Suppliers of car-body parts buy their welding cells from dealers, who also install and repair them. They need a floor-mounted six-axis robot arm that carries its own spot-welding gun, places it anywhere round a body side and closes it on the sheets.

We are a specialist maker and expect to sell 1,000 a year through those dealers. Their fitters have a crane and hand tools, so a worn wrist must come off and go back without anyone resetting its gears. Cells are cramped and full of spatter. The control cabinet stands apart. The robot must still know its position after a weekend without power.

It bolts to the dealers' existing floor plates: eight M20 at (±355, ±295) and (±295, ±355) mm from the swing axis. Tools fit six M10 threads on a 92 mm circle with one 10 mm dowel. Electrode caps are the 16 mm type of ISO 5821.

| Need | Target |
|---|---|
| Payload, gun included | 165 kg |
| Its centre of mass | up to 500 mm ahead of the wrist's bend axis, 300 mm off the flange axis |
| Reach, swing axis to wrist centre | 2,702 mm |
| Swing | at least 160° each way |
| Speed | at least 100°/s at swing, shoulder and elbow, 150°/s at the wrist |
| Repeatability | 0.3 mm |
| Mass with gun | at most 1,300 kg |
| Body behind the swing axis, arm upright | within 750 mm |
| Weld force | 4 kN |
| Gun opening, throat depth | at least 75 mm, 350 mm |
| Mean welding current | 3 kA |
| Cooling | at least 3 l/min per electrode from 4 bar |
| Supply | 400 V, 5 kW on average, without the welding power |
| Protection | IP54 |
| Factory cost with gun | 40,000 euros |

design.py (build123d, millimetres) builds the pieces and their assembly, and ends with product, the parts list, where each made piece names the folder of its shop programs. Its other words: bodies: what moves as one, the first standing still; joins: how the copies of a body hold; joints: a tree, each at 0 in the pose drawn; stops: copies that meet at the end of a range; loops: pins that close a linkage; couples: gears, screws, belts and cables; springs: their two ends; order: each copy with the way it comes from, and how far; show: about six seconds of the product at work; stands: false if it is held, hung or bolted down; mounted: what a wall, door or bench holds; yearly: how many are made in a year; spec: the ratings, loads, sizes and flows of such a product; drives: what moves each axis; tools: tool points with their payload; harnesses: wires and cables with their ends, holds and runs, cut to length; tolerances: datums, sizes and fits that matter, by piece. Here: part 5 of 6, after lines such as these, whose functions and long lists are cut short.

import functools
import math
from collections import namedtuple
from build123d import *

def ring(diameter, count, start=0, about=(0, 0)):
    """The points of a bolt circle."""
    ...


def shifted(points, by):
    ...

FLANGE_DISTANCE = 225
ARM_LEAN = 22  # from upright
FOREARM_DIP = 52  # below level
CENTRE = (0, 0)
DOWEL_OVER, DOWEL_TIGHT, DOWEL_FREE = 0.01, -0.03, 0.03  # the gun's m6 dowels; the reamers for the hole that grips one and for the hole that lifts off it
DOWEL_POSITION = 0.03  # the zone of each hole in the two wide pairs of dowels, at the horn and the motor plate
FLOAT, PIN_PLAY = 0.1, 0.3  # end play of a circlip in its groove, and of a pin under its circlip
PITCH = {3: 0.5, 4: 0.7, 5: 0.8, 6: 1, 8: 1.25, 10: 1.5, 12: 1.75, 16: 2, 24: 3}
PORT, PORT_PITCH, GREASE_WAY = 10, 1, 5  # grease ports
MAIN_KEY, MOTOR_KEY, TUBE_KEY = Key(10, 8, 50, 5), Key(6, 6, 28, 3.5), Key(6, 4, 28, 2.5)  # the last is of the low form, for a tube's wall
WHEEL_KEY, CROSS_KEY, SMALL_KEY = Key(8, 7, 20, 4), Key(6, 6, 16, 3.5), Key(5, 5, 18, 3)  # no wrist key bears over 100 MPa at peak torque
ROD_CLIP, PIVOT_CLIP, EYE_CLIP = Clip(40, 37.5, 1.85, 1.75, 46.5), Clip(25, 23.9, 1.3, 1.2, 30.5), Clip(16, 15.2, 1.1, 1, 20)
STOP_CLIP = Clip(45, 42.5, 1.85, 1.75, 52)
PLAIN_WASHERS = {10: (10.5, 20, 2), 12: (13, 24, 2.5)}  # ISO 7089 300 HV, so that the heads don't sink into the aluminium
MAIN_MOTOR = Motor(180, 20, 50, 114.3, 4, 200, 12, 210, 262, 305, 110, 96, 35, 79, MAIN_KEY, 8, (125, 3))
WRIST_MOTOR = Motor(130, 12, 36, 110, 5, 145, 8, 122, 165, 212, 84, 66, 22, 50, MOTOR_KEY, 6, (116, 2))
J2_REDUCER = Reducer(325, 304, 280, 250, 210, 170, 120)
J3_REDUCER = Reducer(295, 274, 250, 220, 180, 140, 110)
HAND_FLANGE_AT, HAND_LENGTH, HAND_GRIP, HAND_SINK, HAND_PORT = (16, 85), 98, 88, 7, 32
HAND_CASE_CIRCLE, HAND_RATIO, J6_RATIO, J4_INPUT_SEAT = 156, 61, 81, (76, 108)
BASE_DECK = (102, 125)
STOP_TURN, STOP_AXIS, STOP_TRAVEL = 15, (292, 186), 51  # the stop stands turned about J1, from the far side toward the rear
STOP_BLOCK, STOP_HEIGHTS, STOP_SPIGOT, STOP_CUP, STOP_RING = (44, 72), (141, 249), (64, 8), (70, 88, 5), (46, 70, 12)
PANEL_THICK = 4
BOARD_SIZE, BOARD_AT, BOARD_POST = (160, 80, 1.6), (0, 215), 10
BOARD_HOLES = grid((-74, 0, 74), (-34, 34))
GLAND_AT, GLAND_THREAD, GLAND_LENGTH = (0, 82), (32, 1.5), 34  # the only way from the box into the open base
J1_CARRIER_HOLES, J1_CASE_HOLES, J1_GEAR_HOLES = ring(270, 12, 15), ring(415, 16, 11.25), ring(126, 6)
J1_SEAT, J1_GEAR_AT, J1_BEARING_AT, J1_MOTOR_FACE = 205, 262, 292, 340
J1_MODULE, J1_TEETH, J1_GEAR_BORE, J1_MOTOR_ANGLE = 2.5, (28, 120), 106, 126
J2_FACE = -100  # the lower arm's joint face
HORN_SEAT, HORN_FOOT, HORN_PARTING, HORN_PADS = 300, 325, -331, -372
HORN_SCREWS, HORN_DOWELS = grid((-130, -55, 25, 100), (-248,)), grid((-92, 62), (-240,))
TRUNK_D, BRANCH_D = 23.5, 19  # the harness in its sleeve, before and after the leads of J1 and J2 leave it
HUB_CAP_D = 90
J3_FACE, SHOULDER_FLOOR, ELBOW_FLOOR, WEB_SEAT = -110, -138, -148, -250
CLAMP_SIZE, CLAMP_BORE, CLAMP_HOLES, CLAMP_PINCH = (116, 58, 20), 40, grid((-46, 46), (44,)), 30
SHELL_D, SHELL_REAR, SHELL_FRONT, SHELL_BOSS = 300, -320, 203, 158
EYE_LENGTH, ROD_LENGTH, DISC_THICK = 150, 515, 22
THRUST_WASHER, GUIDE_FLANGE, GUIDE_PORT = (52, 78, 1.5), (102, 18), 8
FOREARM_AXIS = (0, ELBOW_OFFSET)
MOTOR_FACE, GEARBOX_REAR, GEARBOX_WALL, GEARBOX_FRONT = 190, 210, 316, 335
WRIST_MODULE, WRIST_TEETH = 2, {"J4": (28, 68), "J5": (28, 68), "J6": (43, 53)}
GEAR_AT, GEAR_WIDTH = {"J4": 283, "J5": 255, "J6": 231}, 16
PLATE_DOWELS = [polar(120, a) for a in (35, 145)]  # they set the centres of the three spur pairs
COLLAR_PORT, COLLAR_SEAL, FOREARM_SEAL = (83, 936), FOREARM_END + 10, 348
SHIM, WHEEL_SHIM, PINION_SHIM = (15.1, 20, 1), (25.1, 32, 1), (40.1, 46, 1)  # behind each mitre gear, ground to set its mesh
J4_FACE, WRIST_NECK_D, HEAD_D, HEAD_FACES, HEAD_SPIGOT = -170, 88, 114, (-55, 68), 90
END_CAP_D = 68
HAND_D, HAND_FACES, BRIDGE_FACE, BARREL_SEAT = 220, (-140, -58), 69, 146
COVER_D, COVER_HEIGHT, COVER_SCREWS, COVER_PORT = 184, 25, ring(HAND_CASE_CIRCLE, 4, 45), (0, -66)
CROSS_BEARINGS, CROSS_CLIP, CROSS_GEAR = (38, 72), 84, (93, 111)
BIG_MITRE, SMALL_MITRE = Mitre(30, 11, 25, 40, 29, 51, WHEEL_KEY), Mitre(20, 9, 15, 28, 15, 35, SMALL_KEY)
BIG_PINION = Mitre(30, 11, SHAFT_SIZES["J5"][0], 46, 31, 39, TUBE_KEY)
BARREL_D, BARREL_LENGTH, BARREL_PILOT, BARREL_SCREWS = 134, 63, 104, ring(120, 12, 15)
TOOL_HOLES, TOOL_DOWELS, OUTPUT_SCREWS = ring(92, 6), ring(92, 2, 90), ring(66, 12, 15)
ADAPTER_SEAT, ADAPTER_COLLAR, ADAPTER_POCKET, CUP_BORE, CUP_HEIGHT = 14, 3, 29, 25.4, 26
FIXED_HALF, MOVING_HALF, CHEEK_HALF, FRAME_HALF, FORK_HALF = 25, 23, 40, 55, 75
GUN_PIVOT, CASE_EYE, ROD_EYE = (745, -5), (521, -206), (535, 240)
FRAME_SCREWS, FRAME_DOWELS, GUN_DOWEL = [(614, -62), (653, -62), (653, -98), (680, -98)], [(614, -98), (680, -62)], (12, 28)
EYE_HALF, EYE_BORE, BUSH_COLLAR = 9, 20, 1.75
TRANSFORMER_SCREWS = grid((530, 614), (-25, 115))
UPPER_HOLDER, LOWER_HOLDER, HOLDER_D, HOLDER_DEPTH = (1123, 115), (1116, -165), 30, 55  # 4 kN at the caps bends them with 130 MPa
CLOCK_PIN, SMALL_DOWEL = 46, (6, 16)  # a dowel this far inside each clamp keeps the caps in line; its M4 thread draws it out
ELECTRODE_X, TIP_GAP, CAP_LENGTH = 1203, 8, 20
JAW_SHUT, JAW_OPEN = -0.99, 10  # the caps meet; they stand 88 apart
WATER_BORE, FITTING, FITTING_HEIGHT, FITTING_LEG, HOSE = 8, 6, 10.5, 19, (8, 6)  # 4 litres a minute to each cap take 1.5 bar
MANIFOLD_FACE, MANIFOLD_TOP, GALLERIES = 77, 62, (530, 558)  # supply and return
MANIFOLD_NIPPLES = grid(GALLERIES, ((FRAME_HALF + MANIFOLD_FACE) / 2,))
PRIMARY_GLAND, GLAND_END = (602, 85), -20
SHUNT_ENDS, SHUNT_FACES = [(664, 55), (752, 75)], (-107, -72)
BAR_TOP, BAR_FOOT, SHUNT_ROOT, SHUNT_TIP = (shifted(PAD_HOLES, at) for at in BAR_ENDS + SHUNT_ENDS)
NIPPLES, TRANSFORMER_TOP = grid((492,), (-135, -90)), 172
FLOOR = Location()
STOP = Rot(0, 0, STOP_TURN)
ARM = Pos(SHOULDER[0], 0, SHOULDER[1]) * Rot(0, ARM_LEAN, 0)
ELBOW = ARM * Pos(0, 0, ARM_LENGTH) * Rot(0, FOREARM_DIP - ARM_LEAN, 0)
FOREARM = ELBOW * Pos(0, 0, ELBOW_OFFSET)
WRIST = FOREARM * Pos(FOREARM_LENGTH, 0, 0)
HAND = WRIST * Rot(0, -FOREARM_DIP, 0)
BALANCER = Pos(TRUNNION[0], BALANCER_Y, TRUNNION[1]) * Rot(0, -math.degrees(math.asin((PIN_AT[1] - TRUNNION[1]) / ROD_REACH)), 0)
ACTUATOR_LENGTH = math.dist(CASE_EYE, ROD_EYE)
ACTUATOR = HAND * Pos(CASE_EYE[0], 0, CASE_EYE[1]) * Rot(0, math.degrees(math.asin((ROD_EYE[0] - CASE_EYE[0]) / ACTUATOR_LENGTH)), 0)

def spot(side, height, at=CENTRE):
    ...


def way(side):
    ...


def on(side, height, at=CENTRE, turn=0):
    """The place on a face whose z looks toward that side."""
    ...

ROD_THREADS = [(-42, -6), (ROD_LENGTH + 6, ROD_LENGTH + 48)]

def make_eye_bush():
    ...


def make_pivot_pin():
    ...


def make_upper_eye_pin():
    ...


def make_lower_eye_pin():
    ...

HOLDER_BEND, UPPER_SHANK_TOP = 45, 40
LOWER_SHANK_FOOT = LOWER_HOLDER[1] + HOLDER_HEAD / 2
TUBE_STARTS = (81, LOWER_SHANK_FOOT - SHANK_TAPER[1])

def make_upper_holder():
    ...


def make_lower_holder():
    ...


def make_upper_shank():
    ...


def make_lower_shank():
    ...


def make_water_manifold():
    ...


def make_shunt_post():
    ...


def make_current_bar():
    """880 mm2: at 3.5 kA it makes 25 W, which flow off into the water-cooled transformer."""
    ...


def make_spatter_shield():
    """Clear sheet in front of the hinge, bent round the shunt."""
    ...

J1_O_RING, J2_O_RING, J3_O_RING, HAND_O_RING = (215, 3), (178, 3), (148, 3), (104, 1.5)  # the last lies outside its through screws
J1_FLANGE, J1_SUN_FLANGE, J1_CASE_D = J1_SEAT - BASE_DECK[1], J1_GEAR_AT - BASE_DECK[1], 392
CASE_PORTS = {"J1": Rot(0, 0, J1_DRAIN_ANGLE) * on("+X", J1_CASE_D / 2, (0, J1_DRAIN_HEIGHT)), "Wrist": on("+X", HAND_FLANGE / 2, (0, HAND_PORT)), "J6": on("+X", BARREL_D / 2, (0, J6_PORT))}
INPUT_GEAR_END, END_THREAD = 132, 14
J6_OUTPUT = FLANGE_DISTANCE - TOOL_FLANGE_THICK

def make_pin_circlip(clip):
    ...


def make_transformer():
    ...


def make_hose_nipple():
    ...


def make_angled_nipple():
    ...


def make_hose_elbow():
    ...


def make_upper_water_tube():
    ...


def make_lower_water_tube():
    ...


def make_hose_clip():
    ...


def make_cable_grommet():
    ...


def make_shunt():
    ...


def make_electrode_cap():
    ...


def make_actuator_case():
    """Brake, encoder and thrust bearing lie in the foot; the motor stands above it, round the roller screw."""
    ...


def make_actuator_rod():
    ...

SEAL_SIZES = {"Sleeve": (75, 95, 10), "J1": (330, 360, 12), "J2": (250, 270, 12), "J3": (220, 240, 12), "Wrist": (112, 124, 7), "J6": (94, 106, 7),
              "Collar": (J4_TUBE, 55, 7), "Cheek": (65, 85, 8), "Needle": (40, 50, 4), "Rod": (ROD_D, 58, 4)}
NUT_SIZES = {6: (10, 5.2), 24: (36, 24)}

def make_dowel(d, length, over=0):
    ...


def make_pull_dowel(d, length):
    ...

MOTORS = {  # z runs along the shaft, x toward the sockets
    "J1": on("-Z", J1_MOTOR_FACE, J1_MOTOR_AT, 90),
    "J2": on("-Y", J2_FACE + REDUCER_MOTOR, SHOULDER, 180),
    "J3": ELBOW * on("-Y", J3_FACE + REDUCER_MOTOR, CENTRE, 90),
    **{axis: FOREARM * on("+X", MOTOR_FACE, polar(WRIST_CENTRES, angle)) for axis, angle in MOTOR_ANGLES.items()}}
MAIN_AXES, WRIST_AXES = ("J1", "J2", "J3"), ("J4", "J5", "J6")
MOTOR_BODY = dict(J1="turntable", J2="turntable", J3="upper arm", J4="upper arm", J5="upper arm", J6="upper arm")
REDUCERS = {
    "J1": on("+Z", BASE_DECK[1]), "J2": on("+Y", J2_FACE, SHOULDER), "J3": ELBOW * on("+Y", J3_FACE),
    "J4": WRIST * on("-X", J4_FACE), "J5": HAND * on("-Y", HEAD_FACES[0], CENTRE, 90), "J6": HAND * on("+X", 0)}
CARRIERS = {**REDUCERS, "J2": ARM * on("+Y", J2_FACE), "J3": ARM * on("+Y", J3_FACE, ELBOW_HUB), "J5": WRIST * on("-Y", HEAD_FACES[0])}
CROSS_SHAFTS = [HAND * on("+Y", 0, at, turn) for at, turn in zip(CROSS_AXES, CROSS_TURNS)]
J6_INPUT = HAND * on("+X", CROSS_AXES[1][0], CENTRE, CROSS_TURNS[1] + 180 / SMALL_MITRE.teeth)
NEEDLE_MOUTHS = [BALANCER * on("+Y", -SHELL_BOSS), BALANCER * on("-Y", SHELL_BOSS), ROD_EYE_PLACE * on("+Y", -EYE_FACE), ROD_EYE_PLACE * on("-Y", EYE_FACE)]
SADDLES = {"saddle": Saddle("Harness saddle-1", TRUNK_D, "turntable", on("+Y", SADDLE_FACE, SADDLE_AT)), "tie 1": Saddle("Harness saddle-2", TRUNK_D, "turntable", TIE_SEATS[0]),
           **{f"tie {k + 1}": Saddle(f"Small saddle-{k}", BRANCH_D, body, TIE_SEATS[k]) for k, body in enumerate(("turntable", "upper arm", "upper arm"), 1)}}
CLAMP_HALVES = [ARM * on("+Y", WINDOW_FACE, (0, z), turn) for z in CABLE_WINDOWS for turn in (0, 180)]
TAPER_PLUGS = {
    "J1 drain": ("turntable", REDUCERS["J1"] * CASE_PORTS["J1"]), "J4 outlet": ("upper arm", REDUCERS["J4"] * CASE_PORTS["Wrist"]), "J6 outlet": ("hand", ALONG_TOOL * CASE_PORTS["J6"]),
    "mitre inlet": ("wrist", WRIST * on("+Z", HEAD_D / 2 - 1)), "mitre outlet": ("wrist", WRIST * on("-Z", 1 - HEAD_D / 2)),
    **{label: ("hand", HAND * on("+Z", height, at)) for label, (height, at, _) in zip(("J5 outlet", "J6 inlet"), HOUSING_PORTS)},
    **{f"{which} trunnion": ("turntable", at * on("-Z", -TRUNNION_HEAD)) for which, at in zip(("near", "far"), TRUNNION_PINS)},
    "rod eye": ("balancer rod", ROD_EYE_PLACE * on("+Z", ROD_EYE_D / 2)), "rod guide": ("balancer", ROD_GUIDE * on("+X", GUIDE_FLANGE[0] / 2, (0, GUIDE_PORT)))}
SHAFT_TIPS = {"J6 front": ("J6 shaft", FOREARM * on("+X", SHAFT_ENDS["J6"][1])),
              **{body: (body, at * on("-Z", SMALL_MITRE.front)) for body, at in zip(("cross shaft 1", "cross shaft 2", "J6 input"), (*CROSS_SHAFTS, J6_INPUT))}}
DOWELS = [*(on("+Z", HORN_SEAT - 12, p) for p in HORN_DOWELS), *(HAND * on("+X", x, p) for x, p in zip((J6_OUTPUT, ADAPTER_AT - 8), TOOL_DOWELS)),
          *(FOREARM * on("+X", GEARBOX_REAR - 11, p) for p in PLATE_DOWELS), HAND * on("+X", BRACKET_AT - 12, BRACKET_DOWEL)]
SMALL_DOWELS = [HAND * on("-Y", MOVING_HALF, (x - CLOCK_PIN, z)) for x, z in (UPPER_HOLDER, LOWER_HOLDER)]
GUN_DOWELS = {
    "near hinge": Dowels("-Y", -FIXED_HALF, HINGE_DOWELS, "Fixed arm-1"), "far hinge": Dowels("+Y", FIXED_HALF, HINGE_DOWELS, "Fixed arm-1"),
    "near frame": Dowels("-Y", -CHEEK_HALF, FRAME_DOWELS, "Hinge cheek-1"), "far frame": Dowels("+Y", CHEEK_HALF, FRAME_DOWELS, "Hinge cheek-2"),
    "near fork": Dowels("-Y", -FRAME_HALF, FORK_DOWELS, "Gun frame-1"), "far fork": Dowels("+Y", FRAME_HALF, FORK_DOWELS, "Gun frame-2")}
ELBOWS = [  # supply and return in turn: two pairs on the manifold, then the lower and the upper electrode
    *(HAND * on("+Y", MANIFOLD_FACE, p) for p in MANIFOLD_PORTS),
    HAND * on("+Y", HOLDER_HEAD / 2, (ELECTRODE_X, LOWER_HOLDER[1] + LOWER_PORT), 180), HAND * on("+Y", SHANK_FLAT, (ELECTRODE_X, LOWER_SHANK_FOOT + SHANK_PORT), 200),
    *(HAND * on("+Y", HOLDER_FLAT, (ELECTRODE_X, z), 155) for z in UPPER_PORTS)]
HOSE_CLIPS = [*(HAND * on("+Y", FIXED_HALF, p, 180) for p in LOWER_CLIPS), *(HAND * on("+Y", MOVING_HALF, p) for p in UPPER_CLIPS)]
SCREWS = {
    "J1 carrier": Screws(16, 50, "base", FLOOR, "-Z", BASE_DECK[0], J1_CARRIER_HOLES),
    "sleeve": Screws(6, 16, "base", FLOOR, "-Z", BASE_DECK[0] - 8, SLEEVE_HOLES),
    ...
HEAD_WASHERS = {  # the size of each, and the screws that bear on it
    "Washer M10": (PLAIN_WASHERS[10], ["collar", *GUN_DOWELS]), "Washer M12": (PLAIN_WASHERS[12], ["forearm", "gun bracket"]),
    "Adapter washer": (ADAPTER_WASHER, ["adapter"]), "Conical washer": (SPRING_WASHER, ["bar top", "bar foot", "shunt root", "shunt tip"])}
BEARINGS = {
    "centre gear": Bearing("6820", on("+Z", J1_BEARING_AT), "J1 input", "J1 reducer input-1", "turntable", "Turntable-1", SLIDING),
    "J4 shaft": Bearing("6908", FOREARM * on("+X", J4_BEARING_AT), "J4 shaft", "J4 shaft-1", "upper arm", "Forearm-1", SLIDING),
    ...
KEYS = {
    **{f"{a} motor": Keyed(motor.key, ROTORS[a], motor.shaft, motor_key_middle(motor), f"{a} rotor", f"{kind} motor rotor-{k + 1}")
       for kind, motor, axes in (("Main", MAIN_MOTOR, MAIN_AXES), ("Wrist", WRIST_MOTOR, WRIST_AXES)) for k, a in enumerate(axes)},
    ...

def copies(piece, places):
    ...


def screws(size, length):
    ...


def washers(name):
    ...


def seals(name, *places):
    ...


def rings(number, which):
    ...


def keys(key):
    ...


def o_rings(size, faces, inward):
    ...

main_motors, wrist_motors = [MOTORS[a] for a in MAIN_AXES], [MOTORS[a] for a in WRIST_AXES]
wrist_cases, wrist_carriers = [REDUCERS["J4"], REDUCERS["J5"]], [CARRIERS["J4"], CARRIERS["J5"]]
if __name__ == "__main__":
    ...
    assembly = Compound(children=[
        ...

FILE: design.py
        HAND * on("+Y", -CHEEK_HALF, GUN_PIVOT) * make_pivot_pin(),  # Pivot pin-1
        HAND * on("+Y", CHEEK_HALF + PIN_PLAY, GUN_PIVOT) * make_pin_circlip(PIVOT_CLIP),  # Pivot circlip-1
        HAND * make_upper_holder(),  # Upper holder-1
        HAND * on("+X", LOWER_HOLDER[0], (0, LOWER_HOLDER[1])) * make_lower_holder(),  # Lower holder-1
        HAND * on("-Z", UPPER_SHANK_TOP, (ELECTRODE_X, 0)) * make_upper_shank(),  # Upper shank-1
        HAND * on("+Z", LOWER_SHANK_FOOT, (ELECTRODE_X, 0)) * make_lower_shank(),  # Lower shank-1
        *copies(make_electrode_cap(), [HAND * on(side, hand * (TIP_GAP / 2 + CAP_LENGTH), (ELECTRODE_X, 0)) for side, hand in (("-Z", 1), ("+Z", -1))]),  # Electrode cap
        HAND * on("-Z", TUBE_STARTS[0], (ELECTRODE_X, 0)) * make_upper_water_tube(),  # Upper water tube-1
        HAND * on("+Z", TUBE_STARTS[1], (ELECTRODE_X, 0)) * make_lower_water_tube(),  # Lower water tube-1
        HAND * make_water_manifold(),  # Water manifold-1
        *copies(make_hose_elbow(), ELBOWS),  # Hose elbow
        *copies(make_hose_clip(), HOSE_CLIPS),  # Hose clip
        HAND * on("+Y", FRAME_HALF, PRIMARY_GLAND) * make_cable_grommet(),  # Cable grommet-1
        HAND * make_transformer(),  # Transformer-1
        *copies(make_hose_nipple(), [HAND * on("+Z", TRANSFORMER_TOP, NIPPLES[0]), *(HAND * on("+Z", MANIFOLD_TOP, p) for p in MANIFOLD_NIPPLES)]),  # Hose nipple
        HAND * on("+Z", TRANSFORMER_TOP, NIPPLES[1]) * make_angled_nipple(),  # Angled nipple-1
        HAND * make_shunt(),  # Shunt-1
        HAND * Pos(spot("Y", 0, SHUNT_ENDS[1])) * make_shunt_post(),  # Shunt post-1
        HAND * make_current_bar(),  # Current bar-1
        *washers("Conical washer"),  # Conical washer
        HAND * make_spatter_shield(),  # Spatter shield-1
        ACTUATOR * make_actuator_case(),  # Actuator case-1
        ACTUATOR * Pos(0, 0, ACTUATOR_LENGTH) * make_actuator_rod(),  # Actuator rod-1
        HAND * on("+Y", -FIXED_HALF, CASE_EYE) * make_lower_eye_pin(),  # Lower eye pin-1
        HAND * on("+Y", -MOVING_HALF, ROD_EYE) * make_upper_eye_pin(),  # Upper eye pin-1
        *copies(make_pin_circlip(EYE_CLIP), [HAND * on("+Y", FIXED_HALF + PIN_PLAY, CASE_EYE), HAND * on("+Y", MOVING_HALF + PIN_PLAY, ROD_EYE)]),  # Eye circlip
        *copies(make_eye_bush(), [HAND * on(side, y, p) for p in (CASE_EYE, ROD_EYE) for side, y in (("-Y", -EYE_HALF), ("+Y", EYE_HALF))]),  # Eye bush
        *copies(make_dowel(10, 24), DOWELS),  # Dowel
        *copies(make_pull_dowel(*SMALL_DOWEL), SMALL_DOWELS),  # Small dowel
        *copies(make_dowel(*GUN_DOWEL, DOWEL_OVER), [HAND * on("+Y", row.joint - GUN_DOWEL[1] / 2, p) for row in GUN_DOWELS.values() for p in row.points]),  # Gun dowel
        *seals("Sleeve", on("+Z", BASE_DECK[1] - 5), on("+Z", J1_BEARING_AT + 15)),  # Sleeve seal
        *seals("J1", REDUCERS["J1"] * Pos(0, 0, 6)),  # J1 seal
        *seals("J2", REDUCERS["J2"] * Pos(0, 0, 4)),  # J2 seal
        *seals("J3", REDUCERS["J3"] * Pos(0, 0, 4)),  # J3 seal
        *seals("Wrist", *(at * Pos(0, 0, 3) for at in wrist_cases)),  # Wrist seal

        *seals("J6", HAND * on("-X", BARREL_SEAT + BARREL_LENGTH)),  # J6 seal
        *seals("Collar", *(FOREARM * on("+X", x) for x in (COLLAR_SEAL, FOREARM_SEAL))),  # Collar seal
        *seals("Cheek", HAND * on("+Y", BRIDGE_FACE + 0.5)),  # Cheek seal
        *o_rings(MAIN_MOTOR.seal, main_motors, -1),  # Main motor O-ring
        *o_rings(WRIST_MOTOR.seal, wrist_motors, -1),  # Wrist motor O-ring
        *o_rings(J1_O_RING, [CARRIERS["J1"]], 1),  # J1 O-ring
        *o_rings(J2_O_RING, [CARRIERS["J2"]], 1),  # J2 O-ring
        *o_rings(J3_O_RING, [CARRIERS["J3"]], 1),  # J3 O-ring
        *o_rings(HAND_O_RING, wrist_carriers, 1),  # Wrist O-ring
        *rings("6002", "inner"),  # Bearing 6002 inner
        *rings("6002", "outer"),  # Bearing 6002 outer
        *rings("6005", "inner"),  # Bearing 6005 inner
        *rings("6005", "outer"),  # Bearing 6005 outer
        *rings("6702", "inner"),  # Bearing 6702 inner
        *rings("6702", "outer"),  # Bearing 6702 outer
        *rings("6906", "inner"),  # Bearing 6906 inner
        *rings("6906", "outer"),  # Bearing 6906 outer
        *rings("6910", "inner"),  # Bearing 6910 inner
        *rings("6910", "outer"),  # Bearing 6910 outer
        *rings("6908", "inner"),  # Bearing 6908 inner
        *rings("6908", "outer"),  # Bearing 6908 outer
        *rings("6813", "inner"),  # Bearing 6813 inner
        *rings("6813", "outer"),  # Bearing 6813 outer
        *rings("6820", "inner"),  # Bearing 6820 inner
        *rings("6820", "outer"),  # Bearing 6820 outer
        *keys(MAIN_KEY),  # Key 10x8x50
        *keys(MOTOR_KEY),  # Key 6x6x28
        *keys(TUBE_KEY),  # Key 6x4x28
        *keys(WHEEL_KEY),  # Key 8x7x20
        *keys(CROSS_KEY),  # Key 6x6x16
        *keys(SMALL_KEY),  # Key 5x5x18
        *screws(3, 8),  # Screw M3x8
        *screws(4, 8),  # Screw M4x8
        *screws(5, 12),  # Screw M5x12
        *screws(5, 16),  # Screw M5x16
        *screws(6, 12),  # Screw M6x12
        *screws(6, 14),  # Screw M6x14
        *screws(6, 16),  # Screw M6x16
        *screws(6, 20),  # Screw M6x20
        *screws(6, 30),  # Screw M6x30
        *screws(6, 35),  # Screw M6x35
        *screws(6, 60),  # Screw M6x60
        *screws(6, 70),  # Screw M6x70
        *screws(6, 75),  # Screw M6x75
        *screws(8, 16),  # Screw M8x16
        *screws(8, 20),  # Screw M8x20
        *screws(8, 25),  # Screw M8x25
        *screws(8, 30),  # Screw M8x30
        *screws(8, 35),  # Screw M8x35
        *screws(8, 50),  # Screw M8x50
        *screws(8, 70),  # Screw M8x70
        *screws(8, 80),  # Screw M8x80
        *screws(8, 100),  # Screw M8x100
        *screws(10, 25),  # Screw M10x25
        *screws(10, 30),  # Screw M10x30
        *screws(10, 40),  # Screw M10x40
        *screws(10, 45),  # Screw M10x45
        *screws(12, 40),  # Screw M12x40
        *screws(12, 45),  # Screw M12x45
        *screws(12, 50),  # Screw M12x50
        *screws(16, 45),  # Screw M16x45
        *screws(16, 50),  # Screw M16x50
    ])


# ================================================================ The product
BLUE, DARK, PALE = "#1467b3 paint", "#4a4540 paint", "#c9c9c9 paint"
IRON, CAST_ALU, ALU, SHEET = "ductile iron", "aluminium A356", "aluminium 6061-T6", "steel DC01"
GEAR_STEEL, ALLOY, C45, LAMINATE = "case-hardening steel 16MnCr5", "alloy steel 42CrMo4", "steel C45", "phenolic laminate"
SHAFTING, BRASS, SOFT_ALU = "hardened shaft steel", "brass C360", "aluminium 6063-T6"
MADE = {
    (IRON, BLUE): ["Base", "Turntable", "Balancer horn", "Lower arm", "Rod eye", "Forearm", "Wrist body", "Bend housing"],
    (IRON, DARK): ["Balancer shell"],
    (CAST_ALU, BLUE): ["Connector box", "Elbow housing", "Wrist cover"],  # heat treated to T6 before milling
    (ALU, BLUE): ["Motor plate", "Collar", "Gear cheek", "Harness clamp", "Gun frame"],
    (ALU, "aluminium"): ["Gun adapter", "Gun bracket", "Hinge cheek", "Fixed arm", "Moving arm"],
    (SHEET, BLUE): ["Connector panel", "Cable guard", "Tie bracket", "Dish cover", "Window cover", "Pin cover", "Elbow cover", "Elbow web", "Cheek lid"],
    (SHEET, PALE): ["Dress tab"],
    (SHEET, DARK): ["Upper dress bracket", "Lower dress bracket", "Balancer lid"],
    (GEAR_STEEL, "steel"): ["Centre gear", "J1 pinion", "J4 pinion", "J5 pinion", "J6 pinion", "J4 gear", "J5 gear", "J6 gear", "Cross gear"],
    (GEAR_STEEL, BLUE): ["Rod pin", "Trunnion pin"],
    (ALLOY, "steel"): ["J4 shaft", "J5 shaft", "J6 shaft", "Cross shaft", "Tool flange"],
    (SHAFTING, "chrome"): ["Balancer rod"],
    (C45, "blackened steel"): ["Cable sleeve", "Spring disc", "Pivot pin", "Upper eye pin", "Lower eye pin"],
    (ALLOY, "blackened steel"): ["Stop block", "Stop pin"],
    (SOFT_ALU, "aluminium"): ["Crush cup"],
    (BRASS, "brass"): ["Water manifold"],
    (SHEET, "steel"): ["Large end washer", "Small end washer"],
    (C45, DARK): ["Balancer plate"],
    ("spring steel", "blackened steel"): ["Outer spring", "Inner spring"],
    ("phosphor bronze", "bronze"): ["Rod guide"],
    (LAMINATE, "#5a3414 plastic"): ["Insulator", "Pivot bush", "Eye bush"],
    (LAMINATE, "#b9b06a plastic"): ["Insulating bush"],  # the glass-cloth grade, which doesn't creep under the screws
    ("copper", "copper"): ["Upper holder", "Lower holder", "Upper shank", "Lower shank", "Shunt post"],  # CuCr1Zr, aged after bending
    ("copper", BLUE): ["Current bar"],
    ("FR4", "green plastic"): ["Backup board"],
    ("rubber EPDM", "black rubber"): ["Panel gasket"],
    ("PC", "clear"): ["Spatter shield"]}


def threads(size, points, start, end, axis="Z", male=False, pitch=None):
    return [{"male": male, "d": size, "pitch": pitch or PITCH[size], "from": spot(axis, start, p), "to": spot(axis, end, p)} for p in points]


def unit(name, finish, grams, material="steel", **more):
    return {"bought": name, "finish": finish, "material": material, "grams": grams, **more}


def motor_pieces(kind, motor, name, grams):
    return {f"{kind} motor stator": unit(name, BLUE, grams[0]),
            f"{kind} motor rotor": unit(name, "steel", grams[1], threads=threads(motor.end_screw, [CENTRE], motor.reach, motor.reach - 22)),
            f"{kind} motor brake": unit(name, BLUE, grams[2]),
            f"{kind} motor encoder": unit(name, BLUE, grams[3])}


def reducer_pieces(axis, name, grams, carrier_threads, input_threads=()):
    return {f"{axis} reducer case": unit(name, BLUE, grams[0]),
            f"{axis} reducer carrier": unit(name, "steel", grams[1], threads=carrier_threads),
            f"{axis} reducer input": unit(name, "steel", grams[2], threads=input_threads)}


def key_name(key):
    return "Key {}x{}x{}".format(*key)


# The reducers are built to the robot maker's order, with bores and bolt circles of their own. Those of J1 to J3 have the catalogue's outside sizes;
# those of the wrist have the pin rings of the sizes 42N and 25N, with discs twice as wide and their bearings further apart
WRIST_REDUCER = "hollow cycloidal reducer 170 x 98, 61:1, 824 N m for 6000 h, 2058 N m allowed, 4116 N m momentary, 2800 N m of tilt"
J6_REDUCER = "cycloidal reducer 134 x 81, 81:1, 490 N m for 6000 h, 1225 N m allowed, 2450 N m momentary, 1400 N m of tilt"
MITRE_GEAR = "case-hardened and ground mitre gear, module 2, {} teeth, face {}, bore {} with keyway"
GUN_ACTUATOR = "servo gun actuator 400 V 2.2 kW 5.5 A, 4000 rpm, with roller screw of 2.5 mm lead, brake and encoder, 10 kN rated, 12 kN peak, stroke 60"
PIECES = {
    **{name: {"folder": name.lower().replace(" ", "_"), "material": material, "finish": finish} for (material, finish), names in MADE.items() for name in names},
    **motor_pieces("Main", MAIN_MOTOR, "AC servo motor 400 V 4.5 kW, 29 N m at 18 A rated, 80 N m peak, 4000 rpm, with 24 V brake and absolute encoder", (14500, 5500, 3000, 500)),
    **motor_pieces("Wrist", WRIST_MOTOR, "AC servo motor 400 V 1.8 kW, 11.5 N m at 9 A rated, 29 N m peak, 5000 rpm, with 24 V brake and absolute encoder", (5200, 1800, 1300, 300)),
    **reducer_pieces("J1", "hollow cycloidal reducer size 320C, 35.6:1, 7840 N m allowed", (27000, 47000, 5000), threads(16, J1_CARRIER_HOLES, 0, 32),
                     threads(8, J1_GEAR_HOLES, J1_SUN_FLANGE, J1_SUN_FLANGE - 13)),
    **reducer_pieces("J2", "cycloidal reducer size 500N, 193:1, 12250 N m allowed", (17000, 39000, 1000), threads(16, ring(J2_REDUCER.output_circle, 16, 11.25), 0, 30)),
    **reducer_pieces("J3", "cycloidal reducer size 380N, 185:1, 9310 N m allowed", (14000, 29000, 1000), threads(16, ring(J3_REDUCER.output_circle, 16, 11.25), 0, 30)),
    **reducer_pieces("J6", J6_REDUCER, (2900, 3200, 150), threads(8, OUTPUT_SCREWS, J6_OUTPUT, J6_OUTPUT - 18),
                     threads(5, [CENTRE], SMALL_MITRE.front, SMALL_MITRE.front + END_THREAD)),
    "Wrist reducer case": unit(WRIST_REDUCER, BLUE, 6000),
    "Wrist reducer carrier": unit(WRIST_REDUCER, "steel", 4800),
    "J4 reducer input": unit(WRIST_REDUCER, "steel", 430),
    "J5 reducer input": unit(WRIST_REDUCER, "steel", 1100, threads=threads(6, [CENTRE], BIG_MITRE.front, BIG_MITRE.front + END_THREAD)),
    "Large mitre gear": unit(MITRE_GEAR.format(*BIG_MITRE), "blackened steel", 200),
    "Large mitre pinion": unit(MITRE_GEAR.format(*BIG_PINION) + ", with bearing seats", "blackened steel", 260),
    "Small mitre gear": unit(MITRE_GEAR.format(*SMALL_MITRE), "blackened steel", 90),
    **{name: unit("shim ring {:.0f} x {} x {}".format(*size), "steel", grams) for name, size, grams in (("Shim", SHIM, 1.1), ("Wheel shim", WHEEL_SHIM, 2.4), ("Pinion shim", PINION_SHIM, 3.1))},
    "Thrust washer": unit("PTFE-faced bronze thrust washer {} x {} x {}".format(*THRUST_WASHER), "bronze", 33, "phosphor bronze"),
    "Stop buffer": unit("polyurethane buffer ring {} x {} x {}".format(*STOP_RING), "black rubber", 32, "rubber PU"),
    "Small dowel": unit("pull dowel ISO 8735 {} x {} with M4 thread".format(*SMALL_DOWEL), "steel", 2.9),
    "Gun dowel": unit("hardened dowel pin ISO 8734 {} x {}".format(*GUN_DOWEL), "steel", 24.7),
    "Cup plug": unit(f"ribbed sealing plug for a {CUP_BORE} bore", "black plastic", 1.2, "LDPE"),
    "Taper plug": unit("screw plug DIN 906 M10 x 1", "zinc steel", 4, threads=threads(PORT, [CENTRE], 0, -8, male=True, pitch=PORT_PITCH)),
    "Harness bush": unit(f"slit cable bush with bell mouths, {BRANCH_D} in a {CLAMP_BORE} clamp", "black rubber", 44, "rubber EPDM"),
    "Harness saddle": unit(f"rubber-lined saddle clamp {TRUNK_D} for two M6", "zinc steel", 55),
    "Small saddle": unit(f"rubber-lined saddle clamp {BRANCH_D} for two M6", "zinc steel", 50),
    "Earth bar": unit("earth terminal bar, 9 ways to 10 mm2", "brass", 85, "brass"),
    "Gear circlip": unit("circlip DIN 471 20 x 1.2", "blackened steel", 1.3, "spring steel", flexible=True),
    "End cap": unit(f"sealing end cap {END_CAP_D} x 8", "black rubber", 45, "rubber NBR"),
    "Hub cap": unit(f"sealing end cap {HUB_CAP_D} x 10", "black rubber", 80, "rubber NBR"),
    "Needle bearing": unit("needle roller bearing NK 40/20", "steel", 80),
    "Bore circlip": unit("circlip DIN 472 47 x 1.75", "blackened steel", 7, "spring steel", flexible=True),
    **{f"{name} circlip": unit(f"circlip DIN 471 {clip.shaft} x {clip.thick}", "blackened steel", grams, "spring steel", flexible=True)
       for name, clip, grams in (("Stop", STOP_CLIP, 7.5), ("Shaft", ROD_CLIP, 6), ("Pivot", PIVOT_CLIP, 1.9), ("Eye", EYE_CLIP, 0.7))},
    "Buffer": unit("polyurethane stop buffer 40 x 20 with M8 stud", BLUE, 50, "rubber PU", threads=threads(8, [CENTRE], 0, -15, male=True)),
    "Grease plug": unit("screw plug DIN 908 M10 x 1", "zinc steel", 7, threads=threads(PORT, [CENTRE], 0, -8, male=True, pitch=PORT_PITCH)),
    "Dress plug": unit("blanking grommet for a 32 hole", "dark grey rubber", 20, "rubber EPDM"),
    "Power socket": unit("heavy-duty bulkhead socket size 24 B with gasket, IP65, earth and six modules of 3 pins for 40 A and 4 for 10 A, 690 V", BLUE, 420, "aluminium"),
    "Bulkhead socket": unit("heavy-duty bulkhead socket size 16 B with gasket, IP65, 40 pins and earth, 250 V 10 A", BLUE, 280, "aluminium"),
    "Harness gland": unit("potted EMC cable gland M32 x 1.5 with O-ring, IP68, for 18 to 25", "nickel", 110, "brass",
                          threads=threads(GLAND_THREAD[0], [CENTRE], 0, -12, male=True, pitch=GLAND_THREAD[1])),
    "Zone switch": unit("inductive zone switch 24 V, 15 mm range, with lead", BLUE, 350, "aluminium"),
    "Standoff": {"bought": f"STANDOFF M3x{PANEL_THICK + BOARD_POST}"},
    "Toothed washer": unit("toothed lock washer DIN 6798 A 6.4", "zinc steel", 0.3),
    "Earth nut": {"bought": "ISO4032 M6"},
    "Rod nut": unit("lock nut M24", "zinc steel", 120, threads=threads(24, [CENTRE], NUT_SIZES[24][1], 0)),
    "Shaft washer": unit("extra large washer ISO 7094 for M5", "steel", 3.6),
    "Adapter washer": unit("thick washer DIN 7349 for M10", "steel", 12.7),
    "Conical washer": unit("conical spring washer DIN 6796 for M8", "zinc steel", 3.1),
    **{f"Washer M{size}": {"bought": f"ISO7089 M{size}"} for size in PLAIN_WASHERS},
    "Dowel": {"bought": "ISO2338 10x24"},
    "Electrode cap": unit("electrode cap ISO 5821 F16 x 20", "copper", 24, "copper"),
    "Transformer": unit("welding transformer 1000 Hz 500 V 90 kVA with rectifier and thermal cut-out, water cooled", BLUE, 19000, threads=[
        *threads(10, TRANSFORMER_SCREWS, -FRAME_HALF, -FRAME_HALF - 20, "Y"), *threads(8, SHUNT_ROOT, SHUNT_FACES[1], SHUNT_FACES[1] + 15, "Y"),
        *threads(PORT, NIPPLES, TRANSFORMER_TOP, TRANSFORMER_TOP - 12, pitch=PORT_PITCH)]),
    "Hose nipple": unit("water coupling M10 x 1", "brass", 95, "brass", threads=threads(PORT, [CENTRE], 0, -9, male=True, pitch=PORT_PITCH)),
    "Angled nipple": unit("angled water coupling M10 x 1", "brass", 100, "brass", threads=threads(PORT, [CENTRE], 0, -9, male=True, pitch=PORT_PITCH)),
    "Hose elbow": unit("all-brass swivel elbow M6 with sealing ring, bore 4, for 8 mm water hose", "brass", 20, "brass", threads=threads(FITTING, [CENTRE], 0, -4, male=True)),
    **{f"{name} water tube": unit("electrode water tube 5 x 4 with collar for an 8 bore, cut to length", "brass", grams, "brass") for name, grams in (("Upper", 5), ("Lower", 11))},
    "Hose clip": unit("P-clip 16 x 12 for M5", "stainless steel", 7, "stainless steel 304"),
    "Cable grommet": unit("sleeve grommet for a 21 cable in a 32 hole", "black rubber", 15, "rubber EPDM"),
    "Shunt": unit("laminated copper leaf shunt 600 mm2 with pressed and silvered ends", "copper", 1850, "copper"),
    "Actuator case": unit(GUN_ACTUATOR, "black paint", 11000),
    "Actuator rod": unit(GUN_ACTUATOR, "chrome", 700),
    **{f"{name} seal": unit("lip seal {} x {} x {}".format(*size), "black rubber", round(size[0] * size[2] / 16), "rubber NBR")
       for name, size in SEAL_SIZES.items()},
    **{f"{name} O-ring": {"bought": "ORING {}x{}".format(*size)} for name, size in (
        ("Main motor", MAIN_MOTOR.seal), ("Wrist motor", WRIST_MOTOR.seal), ("J1", J1_O_RING), ("J2", J2_O_RING), ("J3", J3_O_RING), ("Wrist", HAND_O_RING))},
    **{f"Bearing {n} {which}": {"bought": f"BEARING {n}"} for n in ("6002", "6005") for which in ("inner", "outer")},
    **{f"Bearing {n} {which}": unit(f"sealed ball bearing {n} C3", "steel", grams * share)
       for n, grams in (("6702", 3.5), ("6906", 50), ("6908", 110), ("6910", 130), ("6813", 130), ("6820", 310)) for which, share in (("inner", 0.3), ("outer", 0.7))},
    **{key_name(k.key): unit("parallel key DIN 6885 {} x {} x {}".format(*k.key), "steel", round(math.prod(k.key[:3]) * 0.0075, 1)) for k in KEYS.values()},
    **{f"Screw M{s.size}x{s.length}": {"bought": f"ISO4762 M{s.size}x{s.length}"} for s in SCREWS.values()}}
PIECES["Rod eye"]["threads"] = threads(24, [CENTRE], -EYE_LENGTH, 48 - EYE_LENGTH, "X")
PIECES["Balancer rod"]["threads"] = [t for ends in ROD_THREADS for t in threads(24, [CENTRE], *ends, male=True)]
for name, port in CASE_PORTS.items():
    PIECES[f"{name} reducer case"]["threads"] = [{"male": False, "d": PORT, "pitch": PORT_PITCH, "from": port.position, "to": (port * Pos(0, 0, -10)).position}]
PIECES["Wrist reducer case"]["threads"] += threads(5, COVER_SCREWS, HAND_FLANGE_AT[1], HAND_FLANGE_AT[1] - 12)


def numbered(table, piece, count=lambda row: 1):
    """The copies that each row of a table gives."""
    taken, names = {}, {}
    for label, row in table.items():
        first = taken.get(piece(row), 0)
        taken[piece(row)] = first + count(row)
        names[label] = [f"{piece(row)}-{k + 1}" for k in range(first, first + count(row))]
    return names


def some(piece, *numbers):
    return [f"{piece}-{k}" for k in numbers]


def one(*pieces):
    return [f"{piece}-1" for piece in pieces]


def motor_copy(axis, part):
    k = int(axis[1]) - 1
    return f"{('Main', 'Wrist')[k // 3]} motor {part}-{k % 3 + 1}"


SCREW = numbered(SCREWS, lambda s: f"Screw M{s.size}x{s.length}", lambda s: len(s.points))
WASHER = numbered(SHAFT_TIPS, lambda tip: "Shaft washer")
PLUG = numbered(TAPER_PLUGS, lambda port: "Taper plug")
UNDER_HEADS = numbered({label: (name, len(SCREW[label])) for name, (_, labels) in HEAD_WASHERS.items() for label in labels}, lambda row: row[0], lambda row: row[1])
DOWEL = numbered(GUN_DOWELS, lambda row: "Gun dowel", lambda row: len(row.points))
KEY = numbered(KEYS, lambda k: key_name(k.key))
INNER, OUTER = (numbered(BEARINGS, lambda b: f"Bearing {b.number} {which}") for which in ("inner", "outer"))
PINIONS = {"J1": one("J1 pinion", "Large end washer"), "J2": one("J2 reducer input"), "J3": one("J3 reducer input"),
           **{a: [f"{a} pinion-1", f"Small end washer-{k}"] for k, a in enumerate(WRIST_AXES, 1)}}

BODIES = {
    "base": one("Base", "Connector box", "Connector panel", "Backup board", "Cable sleeve", "J1 reducer carrier", "J1 O-ring", "Sleeve seal"),
    "stop block": ["Stop block-1", *some("Crush cup", 1, 2), *some("Stop buffer", 1, 2)],
    "turntable": [*one("Turntable", "J1 reducer case", "J1 seal", "J2 reducer case", "J2 seal", "Balancer horn", "Cable guard"), "Sleeve seal-2", *some("Tie bracket", 1, 2),
                  *some("Buffer", 1, 2), *some("Grease plug", 1, 2, 3, 4), *some("Trunnion pin", 1, 2), *some("Dowel", 1, 2)],
    "lower arm": [*one("Lower arm", "Hub cap", "J2 reducer carrier", "J2 O-ring", "J3 reducer carrier", "J3 O-ring", "Dish cover", "Window cover", "Elbow cover", "Elbow web",
                       "Upper dress bracket", "Lower dress bracket", "Rod pin", "Pin cover", "Shaft circlip"), *some("Dress plug", 1, 2), *some("Harness clamp", 1, 2, 3, 4),
                  *some("Harness bush", 1, 2)],
    "upper arm": [*one("Elbow housing", "J3 reducer case", "J3 seal", "Motor plate", "Forearm", "Collar", "Wrist reducer case", "Wrist seal"), "Buffer-3",
                  *some("Collar seal", 1, 2), *some("Dowel", 5, 6), *some("Tie bracket", 3, 4), *some("Grease plug", 5, 6, 10, 11, 12)],
    "wrist": [*one("Wrist body", "End cap", "Bore circlip"), *some("Wrist reducer carrier", 1, 2), *some("Wrist O-ring", 1, 2)],
    "hand": [*one("Bend housing", "Wrist cover", "Gear cheek", "Cheek seal", "Cheek lid", "J6 reducer case", "J6 seal"), "Wrist reducer case-2", "Wrist seal-2", "Bore circlip-2",
             *some("Grease plug", 7, 8, 9)],
    "tool": [*one("Tool flange", "J6 reducer carrier", "Insulator", "Gun adapter", "Gun bracket", "Fixed arm", "Pivot pin", "Pivot circlip", "Lower holder", "Lower shank", "Transformer",
                  "Shunt", "Current bar", "Spatter shield", "Lower eye pin", "Eye circlip", "Dress tab", "Water manifold", "Lower water tube", "Angled nipple", "Cable grommet"),
             *some("Dowel", 3, 4, 7), "Electrode cap-2", *some("Insulating bush", *range(1, 7)), *some("Cup plug", *range(1, 7)), "Small dowel-2", *sum(DOWEL.values(), []), *some("Gun frame", 1, 2),
             *some("Hinge cheek", 1, 2), *some("Hose nipple", 1, 2, 3), *some("Hose elbow", *range(1, 7)), *some("Hose clip", 1, 2)],
    "jaw": [*one("Moving arm", "Upper holder", "Upper shank", "Electrode cap", "Shunt post", "Upper eye pin", "Upper water tube", "Small dowel"), "Eye circlip-2", *some("Pivot bush", 1, 2),
            *some("Hose elbow", 7, 8), *some("Hose clip", 3, 4)],
    "actuator": ["Actuator case-1", *some("Eye bush", 1, 2)],
    "actuator rod": ["Actuator rod-1", *some("Eye bush", 3, 4)],
    "balancer": [*one("Balancer shell", "Balancer plate", "Balancer lid", "Rod guide", "Rod seal"), *some("Needle bearing", 1, 2), *some("Needle seal", 1, 2), *some("Thrust washer", 1, 2)],
    "balancer rod": [*one("Balancer rod", "Rod eye", "Spring disc", "Rod nut"), *some("Needle bearing", 3, 4), *some("Needle seal", 3, 4)],
    "J1 input": one("J1 reducer input", "Centre gear"),
    "J4 input": one("J4 reducer input"),
    "J4 shaft": one("J4 shaft", "J4 gear"),
    "J5 shaft": one("J5 shaft", "Large mitre pinion", "Pinion shim"),
    "J6 shaft": one("J6 shaft", "Small mitre gear", "Shim"),
    "J5 gear": one("J5 gear"), "J6 gear": one("J6 gear"), "cross gear": one("Cross gear"),
    "J5 input": [*one("J5 reducer input", "Large mitre gear", "Wheel shim"), "Small end washer-4"],
    "cross shaft 1": ["Cross shaft-1", "Gear circlip-1", "Small mitre gear-2", "Shim-2"],
    "cross shaft 2": ["Cross shaft-2", "Cross gear-2", "Gear circlip-2", "Small mitre gear-3", "Shim-3"],
    "J6 input": ["J6 reducer input-1", "Small mitre gear-4", "Shim-4"],
    **{f"{a} rotor": [motor_copy(a, "rotor"), *PINIONS[a]] for a in MOTORS}}
for axis, body in MOTOR_BODY.items():
    BODIES[body] += [motor_copy(axis, part) for part in ("stator", "brake", "encoder", "O-ring")]
for table, names in ((SCREWS, SCREW), (KEYS, KEY)):
    for label, row in table.items():
        BODIES[row.body] += names[label]
for label, (body, _) in SHAFT_TIPS.items():
    BODIES[body] += WASHER[label]
for label, (body, _) in TAPER_PLUGS.items():
    BODIES[body] += PLUG[label]
for row in SADDLES.values():
    BODIES[row.body].append(row.copy)
for label, names in UNDER_HEADS.items():
    BODIES[SCREWS[label].body] += names
for label, row in BEARINGS.items():
    BODIES[row.inner_body] += INNER[label]
    BODIES[row.outer_body] += OUTER[label]


def ring_joins(kind):
    return [(ring[label][0], seat) for label, b in BEARINGS.items() for ring, seat, held in zip((INNER, OUTER), (b.shaft, b.housing), b.held) if held == kind]


# Seals, caps, keys, the arm's dowels and standoffs are drawn at their nominal sizes; they are sold with their interference
# No gear is heated to fit it; mitre gears and motor pinions are keyed and drawn against a shoulder by an end screw
# Where a face closes a grease room or the connector box without an O-ring or gasket, it is sealed with liquid gasket
PRESSED = [
    *ring_joins("press"),
    *((KEY[label][0], k.shaft) for label, k in KEYS.items()),
    ("J4 gear-1", "J4 shaft-1"), *((f"{a} seal-1", f"{a} reducer case-1") for a in ("J1", "J2", "J3", "J6")),
    *((f"Standoff-{k}", "Connector panel-1") for k in range(1, len(BOARD_HOLES) + 1)),
    *(pair for k in (1, 2) for pair in (
        (f"Wrist seal-{k}", f"Wrist reducer case-{k}"), (f"Small mitre gear-{k + 1}", f"Cross shaft-{k}"), (f"Crush cup-{k}", "Stop block-1"), (f"Dowel-{k + 4}", "Elbow housing-1"),
        (f"Needle seal-{k}", "Balancer shell-1"), (f"Needle seal-{k + 2}", "Rod eye-1"),
        (f"Needle bearing-{k}", "Balancer shell-1"), (f"Needle bearing-{k + 2}", "Rod eye-1"), (f"Dowel-{k}", "Turntable-1"), (f"Pivot bush-{k}", "Moving arm-1"),
        (f"Eye bush-{k}", "Actuator case-1"), (f"Eye bush-{k + 2}", "Actuator rod-1"))),
    ("Sleeve seal-1", "J1 reducer carrier-1"), ("Sleeve seal-2", "Turntable-1"), ("End cap-1", "Wrist body-1"), ("Hub cap-1", "Lower arm-1"), ("Dowel-3", "Tool flange-1"),
    ("Large mitre pinion-1", "J5 shaft-1"), ("Large mitre gear-1", "J5 reducer input-1"), ("Small mitre gear-1", "J6 shaft-1"), ("Small mitre gear-4", "J6 reducer input-1"),
    ("Cross gear-2", "Cross shaft-2"), ("Collar seal-2", "Forearm-1"), ("Cheek seal-1", "Gear cheek-1"), ("Rod seal-1", "Rod guide-1"),
    ("Small dowel-1", "Moving arm-1"), ("Small dowel-2", "Fixed arm-1"), *((copy, row.seat) for label, row in GUN_DOWELS.items() for copy in DOWEL[label]),
    ("Dowel-7", "Gun adapter-1"), *((f"Cup plug-{k}", f"Insulating bush-{k}") for k in range(1, 7)),
    ("Collar seal-1", "Collar-1"), ("Dowel-4", "Gun adapter-1"), ("Upper water tube-1", "Upper holder-1"), ("Lower water tube-1", "Lower shank-1"),
    ("Upper shank-1", "Upper holder-1"), ("Lower shank-1", "Lower holder-1"), ("Electrode cap-1", "Upper shank-1"), ("Electrode cap-2", "Lower shank-1")]
GLUED = [*ring_joins("glue"), *((f"Stop buffer-{k}", f"Crush cup-{k}") for k in (1, 2)), *((f"Thrust washer-{k}", "Balancer shell-1") for k in (1, 2))]
SNAPPED = [("Stop circlip-1", "Stop pin-1"), ("Stop circlip-2", "Stop pin-1"), ("Bore circlip-1", "Wrist body-1"), ("Bore circlip-2", "Bend housing-1"), ("Shaft circlip-1", "Rod pin-1"),
           ("Gear circlip-1", "Cross shaft-1"), ("Gear circlip-2", "Cross shaft-2"), ("Pivot circlip-1", "Pivot pin-1"), ("Eye circlip-1", "Lower eye pin-1"),
           ("Eye circlip-2", "Upper eye pin-1"), ("Dress plug-1", "Upper dress bracket-1"), ("Dress plug-2", "Lower dress bracket-1"), ("Cable grommet-1", "Gun frame-2")]
CLAMPED = [("Upper holder-1", "Moving arm-1"), ("Lower holder-1", "Fixed arm-1"), ("Harness bush-1", "Harness clamp-1"), ("Harness bush-2", "Harness clamp-3")]
# Each pair of dowel holes is reamed in one set-up and gauged: the joint's face, its height, and the holes
DOWEL_PAIRS = {"Turntable": ("+Z", HORN_SEAT, HORN_DOWELS), "Balancer horn": ("-Z", HORN_SEAT, HORN_DOWELS),
               "Elbow housing": ("-X", GEARBOX_REAR, shifted(PLATE_DOWELS, FOREARM_AXIS)), "Motor plate": ("+X", GEARBOX_REAR, PLATE_DOWELS)}
TOLERANCES = {piece: {"features": [{"at": spot(side, face, p) - way(side) * 5, "size": "H7", "position": DOWEL_POSITION} for p in points]}
              for piece, (side, face, points) in DOWEL_PAIRS.items()}


# ---------------------------------------------------------------- Motion
def point(frame, *xyz):
    return [round(v, 4) for v in (frame * Pos(*xyz)).position]


def heading(frame, toward):
    tip = way(toward) if isinstance(toward, str) else Vector(*toward).normalized()
    return [round(v, 7) for v in (frame * Pos(tip)).position - frame.position]


def hinge(name, parent, body, frame, side, at=(0, 0, 0), **more):
    return {"name": name, "type": "hinge", "on": parent, "moves": body, "at": point(frame, *at), "axis": heading(frame, side), **more}


def travel(low, high, posed=0):
    return [low - posed, high - posed]


def couple(follows, drive, ratio, follower, driver, **more):
    return {"follows": follows, "drive": drive, "ratio": ratio, "between": [follower, driver], **more}


JOINTS = [
    hinge("J1", "base", "turntable", FLOOR, "+Z", range=travel(-180, 180)),
    hinge("J2", "turntable", "lower arm", ARM, "+Y", (0, J2_FACE, 0), range=travel(-60, 76, ARM_LEAN)),
    hinge("J3", "lower arm", "upper arm", ELBOW, "-Y", (0, J3_FACE, 0), range=travel(-86, 90, ARM_LEAN - FOREARM_DIP)),
    hinge("J4", "upper arm", "wrist", WRIST, "+X", (J4_FACE, 0, 0), range=travel(-210, 210)),  # J4 and J6 have no stop; this is what a welding dress allows
    hinge("J5", "wrist", "hand", WRIST, "-Y", range=travel(-125, 125, FOREARM_DIP)),
    hinge("J6", "hand", "tool", HAND, "+X", (FLANGE_DISTANCE, 0, 0), range=travel(-210, 210)),
    hinge("jaw", "tool", "jaw", HAND, "-Y", spot("Y", 0, GUN_PIVOT), range=[JAW_SHUT, JAW_OPEN]),
    hinge("actuator swing", "tool", "actuator", ACTUATOR, "+Y"),
    hinge("actuator stroke", "actuator", "actuator rod", ACTUATOR, "+Z", (0, 0, 300), type="slide", range=[-45, 15]),  # 11 beyond the meeting of new caps, for wear and flex
    hinge("balancer swing", "turntable", "balancer", BALANCER, "+Y"),
    hinge("balancer stroke", "balancer", "balancer rod", BALANCER, "+X", (SHELL_FRONT, 0, 0), type="slide", range=[-24, 178]),
    hinge("stop block", "base", "stop block", STOP, "+X", spot("X", 0, STOP_AXIS), type="slide", range=[-STOP_TRAVEL, STOP_TRAVEL]),
    hinge("J1 input", "turntable", "J1 input", FLOOR, "+Z", (0, 0, J1_GEAR_AT)),
    hinge("J4 input", "upper arm", "J4 input", WRIST, "+X", (J4_FACE - HAND_LENGTH / 2, 0, 0)),
    hinge("J4 shaft", "upper arm", "J4 shaft", FOREARM, "+X", (GEAR_AT["J4"], 0, 0)),
    hinge("J5 shaft", "wrist", "J5 shaft", FOREARM, "+X", (GEAR_AT["J5"], 0, 0)),
    hinge("J6 shaft", "wrist", "J6 shaft", FOREARM, "+X", (GEAR_AT["J6"], 0, 0)),
    *(hinge(f"{a} gear", "upper arm", f"{a} gear", FOREARM, "+X", (GEAR_AT[a] + GEAR_WIDTH / 2, 0, 0)) for a in ("J5", "J6")),
    hinge("cross gear", "hand", "cross gear", CROSS_SHAFTS[0], "+Z", (0, 0, sum(CROSS_GEAR) / 2)),
    hinge("J5 input", "hand", "J5 input", WRIST, "-Y"),
    hinge("cross shaft 1", "wrist", "cross shaft 1", CROSS_SHAFTS[0], "+Z"),
    hinge("cross shaft 2", "hand", "cross shaft 2", CROSS_SHAFTS[1], "+Z"),
    hinge("J6 input", "hand", "J6 input", J6_INPUT, "+Z"),
    *(hinge(f"{a} rotor", MOTOR_BODY[a], f"{a} rotor", MOTORS[a], "+Z") for a in MOTORS)]
AXES = [*MOTORS, "jaw"]
for joint in JOINTS[:len(AXES)]:  # while one axis runs, the other drives hold theirs
    joint["after"] = {a: 0 for a in AXES if a != joint["name"]}

COUPLES = [
    couple("J1 input", "J1", 35.6, "J1 reducer input-1", "J1 reducer carrier-1", unit=True),
    couple("J1 rotor", "J1 input", J1_TEETH[1] / J1_TEETH[0], "J1 pinion-1", "Centre gear-1"),
    couple("J2 rotor", "J2", -193, "J2 reducer input-1", "J2 reducer carrier-1", unit=True),
    couple("J3 rotor", "J3", -185, "J3 reducer input-1", "J3 reducer carrier-1", unit=True),
    couple("J4 input", "J4", HAND_RATIO, "J4 reducer input-1", "Wrist reducer carrier-1", unit=True),
    couple("J5 input", "J5", -HAND_RATIO, "J5 reducer input-1", "Wrist reducer carrier-2", unit=True),
    couple("J5 shaft", "J5 input", 1 - 1 / HAND_RATIO, "Large mitre pinion-1", "Large mitre gear-1"),  # 1:1 in the wrist body, less the turn of the hand, on which the input is counted
    couple("J6 input", "J6", J6_RATIO, "J6 reducer input-1", "J6 reducer carrier-1", unit=True),
    couple("cross shaft 2", "J6 input", -1, "Small mitre gear-3", "Small mitre gear-4"),
    couple("cross gear", "cross shaft 2", -1, "Cross gear-1", "Cross gear-2"),
    couple("J6 shaft", "cross shaft 1", 1, "Small mitre gear-1", "Small mitre gear-2"),
    *(couple(f"{a} rotor", "J4 shaft" if a == "J4" else f"{a} gear", -wheel / pinion, f"{a} pinion-1", f"{a} gear-1") for a, (pinion, wheel) in WRIST_TEETH.items())]
# At the joint: rated and peak torque (within motor x gearing x 0.85; no peak is over what its reducer allows at every start and stop), and speed.
# The wrist's rated torque is the largest moment that a load may hang on it. At peak the J6 train carries 18 N m, and the J4 and J5 trains 40.
# The gun is part of the 165 kg. With that load J3 holds 3600 N m, and J2 8800 at full lean, of which the balancer takes 5100; the most left to its drive, at 35 degrees, is 4650.
RATINGS = {"J1": (3700, 7800, 125), "J2": (4700, 12200, 115), "J3": (4500, 9300, 125), "J4": (951, 2050, 182), "J5": (951, 2050, 175), "J6": (618, 1220, 265)}
DRIVES = [
    *({"joint": a, "by": [motor_copy(a, "stator"), motor_copy(a, "rotor")], "rated": rated, "peak": peak, "speed": speed, "brake": True,
       **{"J5": {"with": "J4"}, "J6": {"with": "J5"}}.get(a, {})} for a, (rated, peak, speed) in RATINGS.items()),  # the J6 motor turns with J4 too
    {"joint": "jaw", "by": one("Actuator case", "Actuator rod"), "rated": 2100, "peak": 2550, "speed": 40, "brake": True}]  # 4.6 and 5.6 kN at the caps; a weld takes 4


# ---------------------------------------------------------------- Order of assembly
def put(names, frame=None, side=None, distance=60):
    step = {"put": [names] if isinstance(names, str) else names}
    return {**step, "from": heading(frame, side), "travel": distance} if side else step


def group(name, *steps):
    return {"group": name, "steps": list(steps)}


def fasten(label):
    row = SCREWS[label]
    return put(SCREW[label], row.frame, row.side, row.length + 5)


def fasten_from_aside(label):
    """Screws on a bolt circle that come in from outside it before they go into their holes."""
    row = SCREWS[label]
    return [{"put": [copy], "path": [[(row.length + HAND_SINK + 5) * v for v in heading(row.frame, row.side)], [120 * v for v in heading(row.frame, spot(row.side, 0, p))]]}
            for copy, p in zip(SCREW[label], row.points)]


def fasten_on_washers(label):
    return [put(UNDER_HEADS[label], SCREWS[label].frame, SCREWS[label].side), fasten(label)]


def dowel_and_fasten(label):
    return [put(DOWEL[label], HAND, GUN_DOWELS[label].side), *fasten_on_washers(label)]


def plug(label):
    return put(PLUG[label], TAPER_PLUGS[label][1], "+Z", 20)


def fit_needles(*numbers):
    return [put(f"Needle {part}-{k}", NEEDLE_MOUTHS[k - 1], "-Z") for k in numbers for part in ("bearing", "seal")]


def fit_clamp(k):
    """Closed round the bundle in front of its window."""
    first, second = 2 * k - 1, 2 * k
    return [group(f"clamp {k}", put(f"Harness clamp-{first}"), put(f"Harness bush-{k}", CLAMP_HALVES[first], "+Y"), put(f"Harness clamp-{second}", CLAMP_HALVES[first], "+Y"),
                  fasten(f"clamp half {first}"), fasten(f"clamp half {second}")),
            put(f"@clamp {k}", FLOOR, "+Y")]


def fit_key(label):
    return put(KEY[label], KEYS[label].place, "+X", KEYS[label].key.seat + 3)


def close_end(label):
    return [put(WASHER[label], SHAFT_TIPS[label][1], "+Z", 20), fasten(label)]


def fit_bearing(label, frame, side, distance=60):
    return put(INNER[label] + OUTER[label], frame, side, distance)


def fit_motor(axis):
    """The motor takes its key, pinion and O-ring on the bench, and goes in as one."""
    place = MOTORS[axis]
    return [group(f"{axis} motor", put([motor_copy(axis, part) for part in ("stator", "rotor", "brake", "encoder")]), put(motor_copy(axis, "O-ring"), place, "+Z", 100),
                  fit_key(f"{axis} motor"), *(put(copy, place, "+Z", 100) for copy in PINIONS[axis]), fasten(f"{axis} pinion")),
            put(f"@{axis} motor", place, "-Z", 150), fasten(f"{axis} motor")]


def main_reducer(axis):
    return group(f"{axis} reducer", put(one(f"{axis} reducer case", f"{axis} reducer carrier")), put(f"{axis} seal-1", REDUCERS[axis], "-Z"), put(f"{axis} O-ring-1", REDUCERS[axis], "-Z"))


def fit_cross_shaft(k):
    return [group(f"cross shaft {k}", put(f"Cross shaft-{k}"), fit_bearing(f"cross {k} low", HAND, "-Y"), fit_bearing(f"cross {k} high", HAND, "+Y"),
                  put(f"Shim-{k + 1}", HAND, "-Y"), fit_key(f"cross {k} mitre"), fit_key(f"cross {k} gear"), put(f"Small mitre gear-{k + 1}", HAND, "-Y"), *close_end(f"cross shaft {k}")),
            put(f"@cross shaft {k}", HAND, "+Y", 100), put(f"Bore circlip-{k}", HAND, "+Y")]


SWING = group(  # built with the turntable upside down, then turned onto its foot
    "swing",
    put("Turntable-1"), put("Sleeve seal-2", FLOOR, "-Z", 130),
    group("J1 reducer", put(one("J1 reducer case", "J1 reducer carrier", "J1 reducer input")), put(one("J1 seal", "J1 O-ring", "Sleeve seal"), FLOOR, "-Z"),
          put("Centre gear-1", FLOOR, "+Z"), fasten("centre gear"), fit_bearing("centre gear", FLOOR, "+Z"), plug("J1 drain")),
    put("@J1 reducer", FLOOR, "-Z", 130), fasten("J1 case"), put("Base-1", FLOOR, "-Z", 120), fasten("J1 carrier"), put("Cable sleeve-1", FLOOR, "-Z", 340), fasten("sleeve"))
# The springs are closed in a press. A screw jack, bolted to the lid's four threads, then pushes the rod out through the shell's rear opening
# until the balancer is pinned on; the lid takes the jack's place.
SPRING_PACK = group(
    "balancer",
    put("Balancer plate-1"), put("Rod guide-1", BALANCER, "+X", 120), fasten("rod guide"), put("Rod seal-1", BALANCER, "+X"), plug("rod guide"),
    put(one("Outer spring", "Inner spring"), BALANCER, "-X"),
    group("rod", put("Rod eye-1"), *fit_needles(3, 4), plug("rod eye"), put("Balancer rod-1", BALANCER, "-X")),
    put("@rod", BALANCER, "+X", 560), put("Spring disc-1", BALANCER, "-X", 80), put("Rod nut-1", BALANCER, "-X"),
    put("Balancer shell-1", BALANCER, "-X", 520), fasten("balancer plate"), *fit_needles(1, 2), put("Thrust washer-1", FLOOR, "-Y"), put("Thrust washer-2", FLOOR, "+Y"))
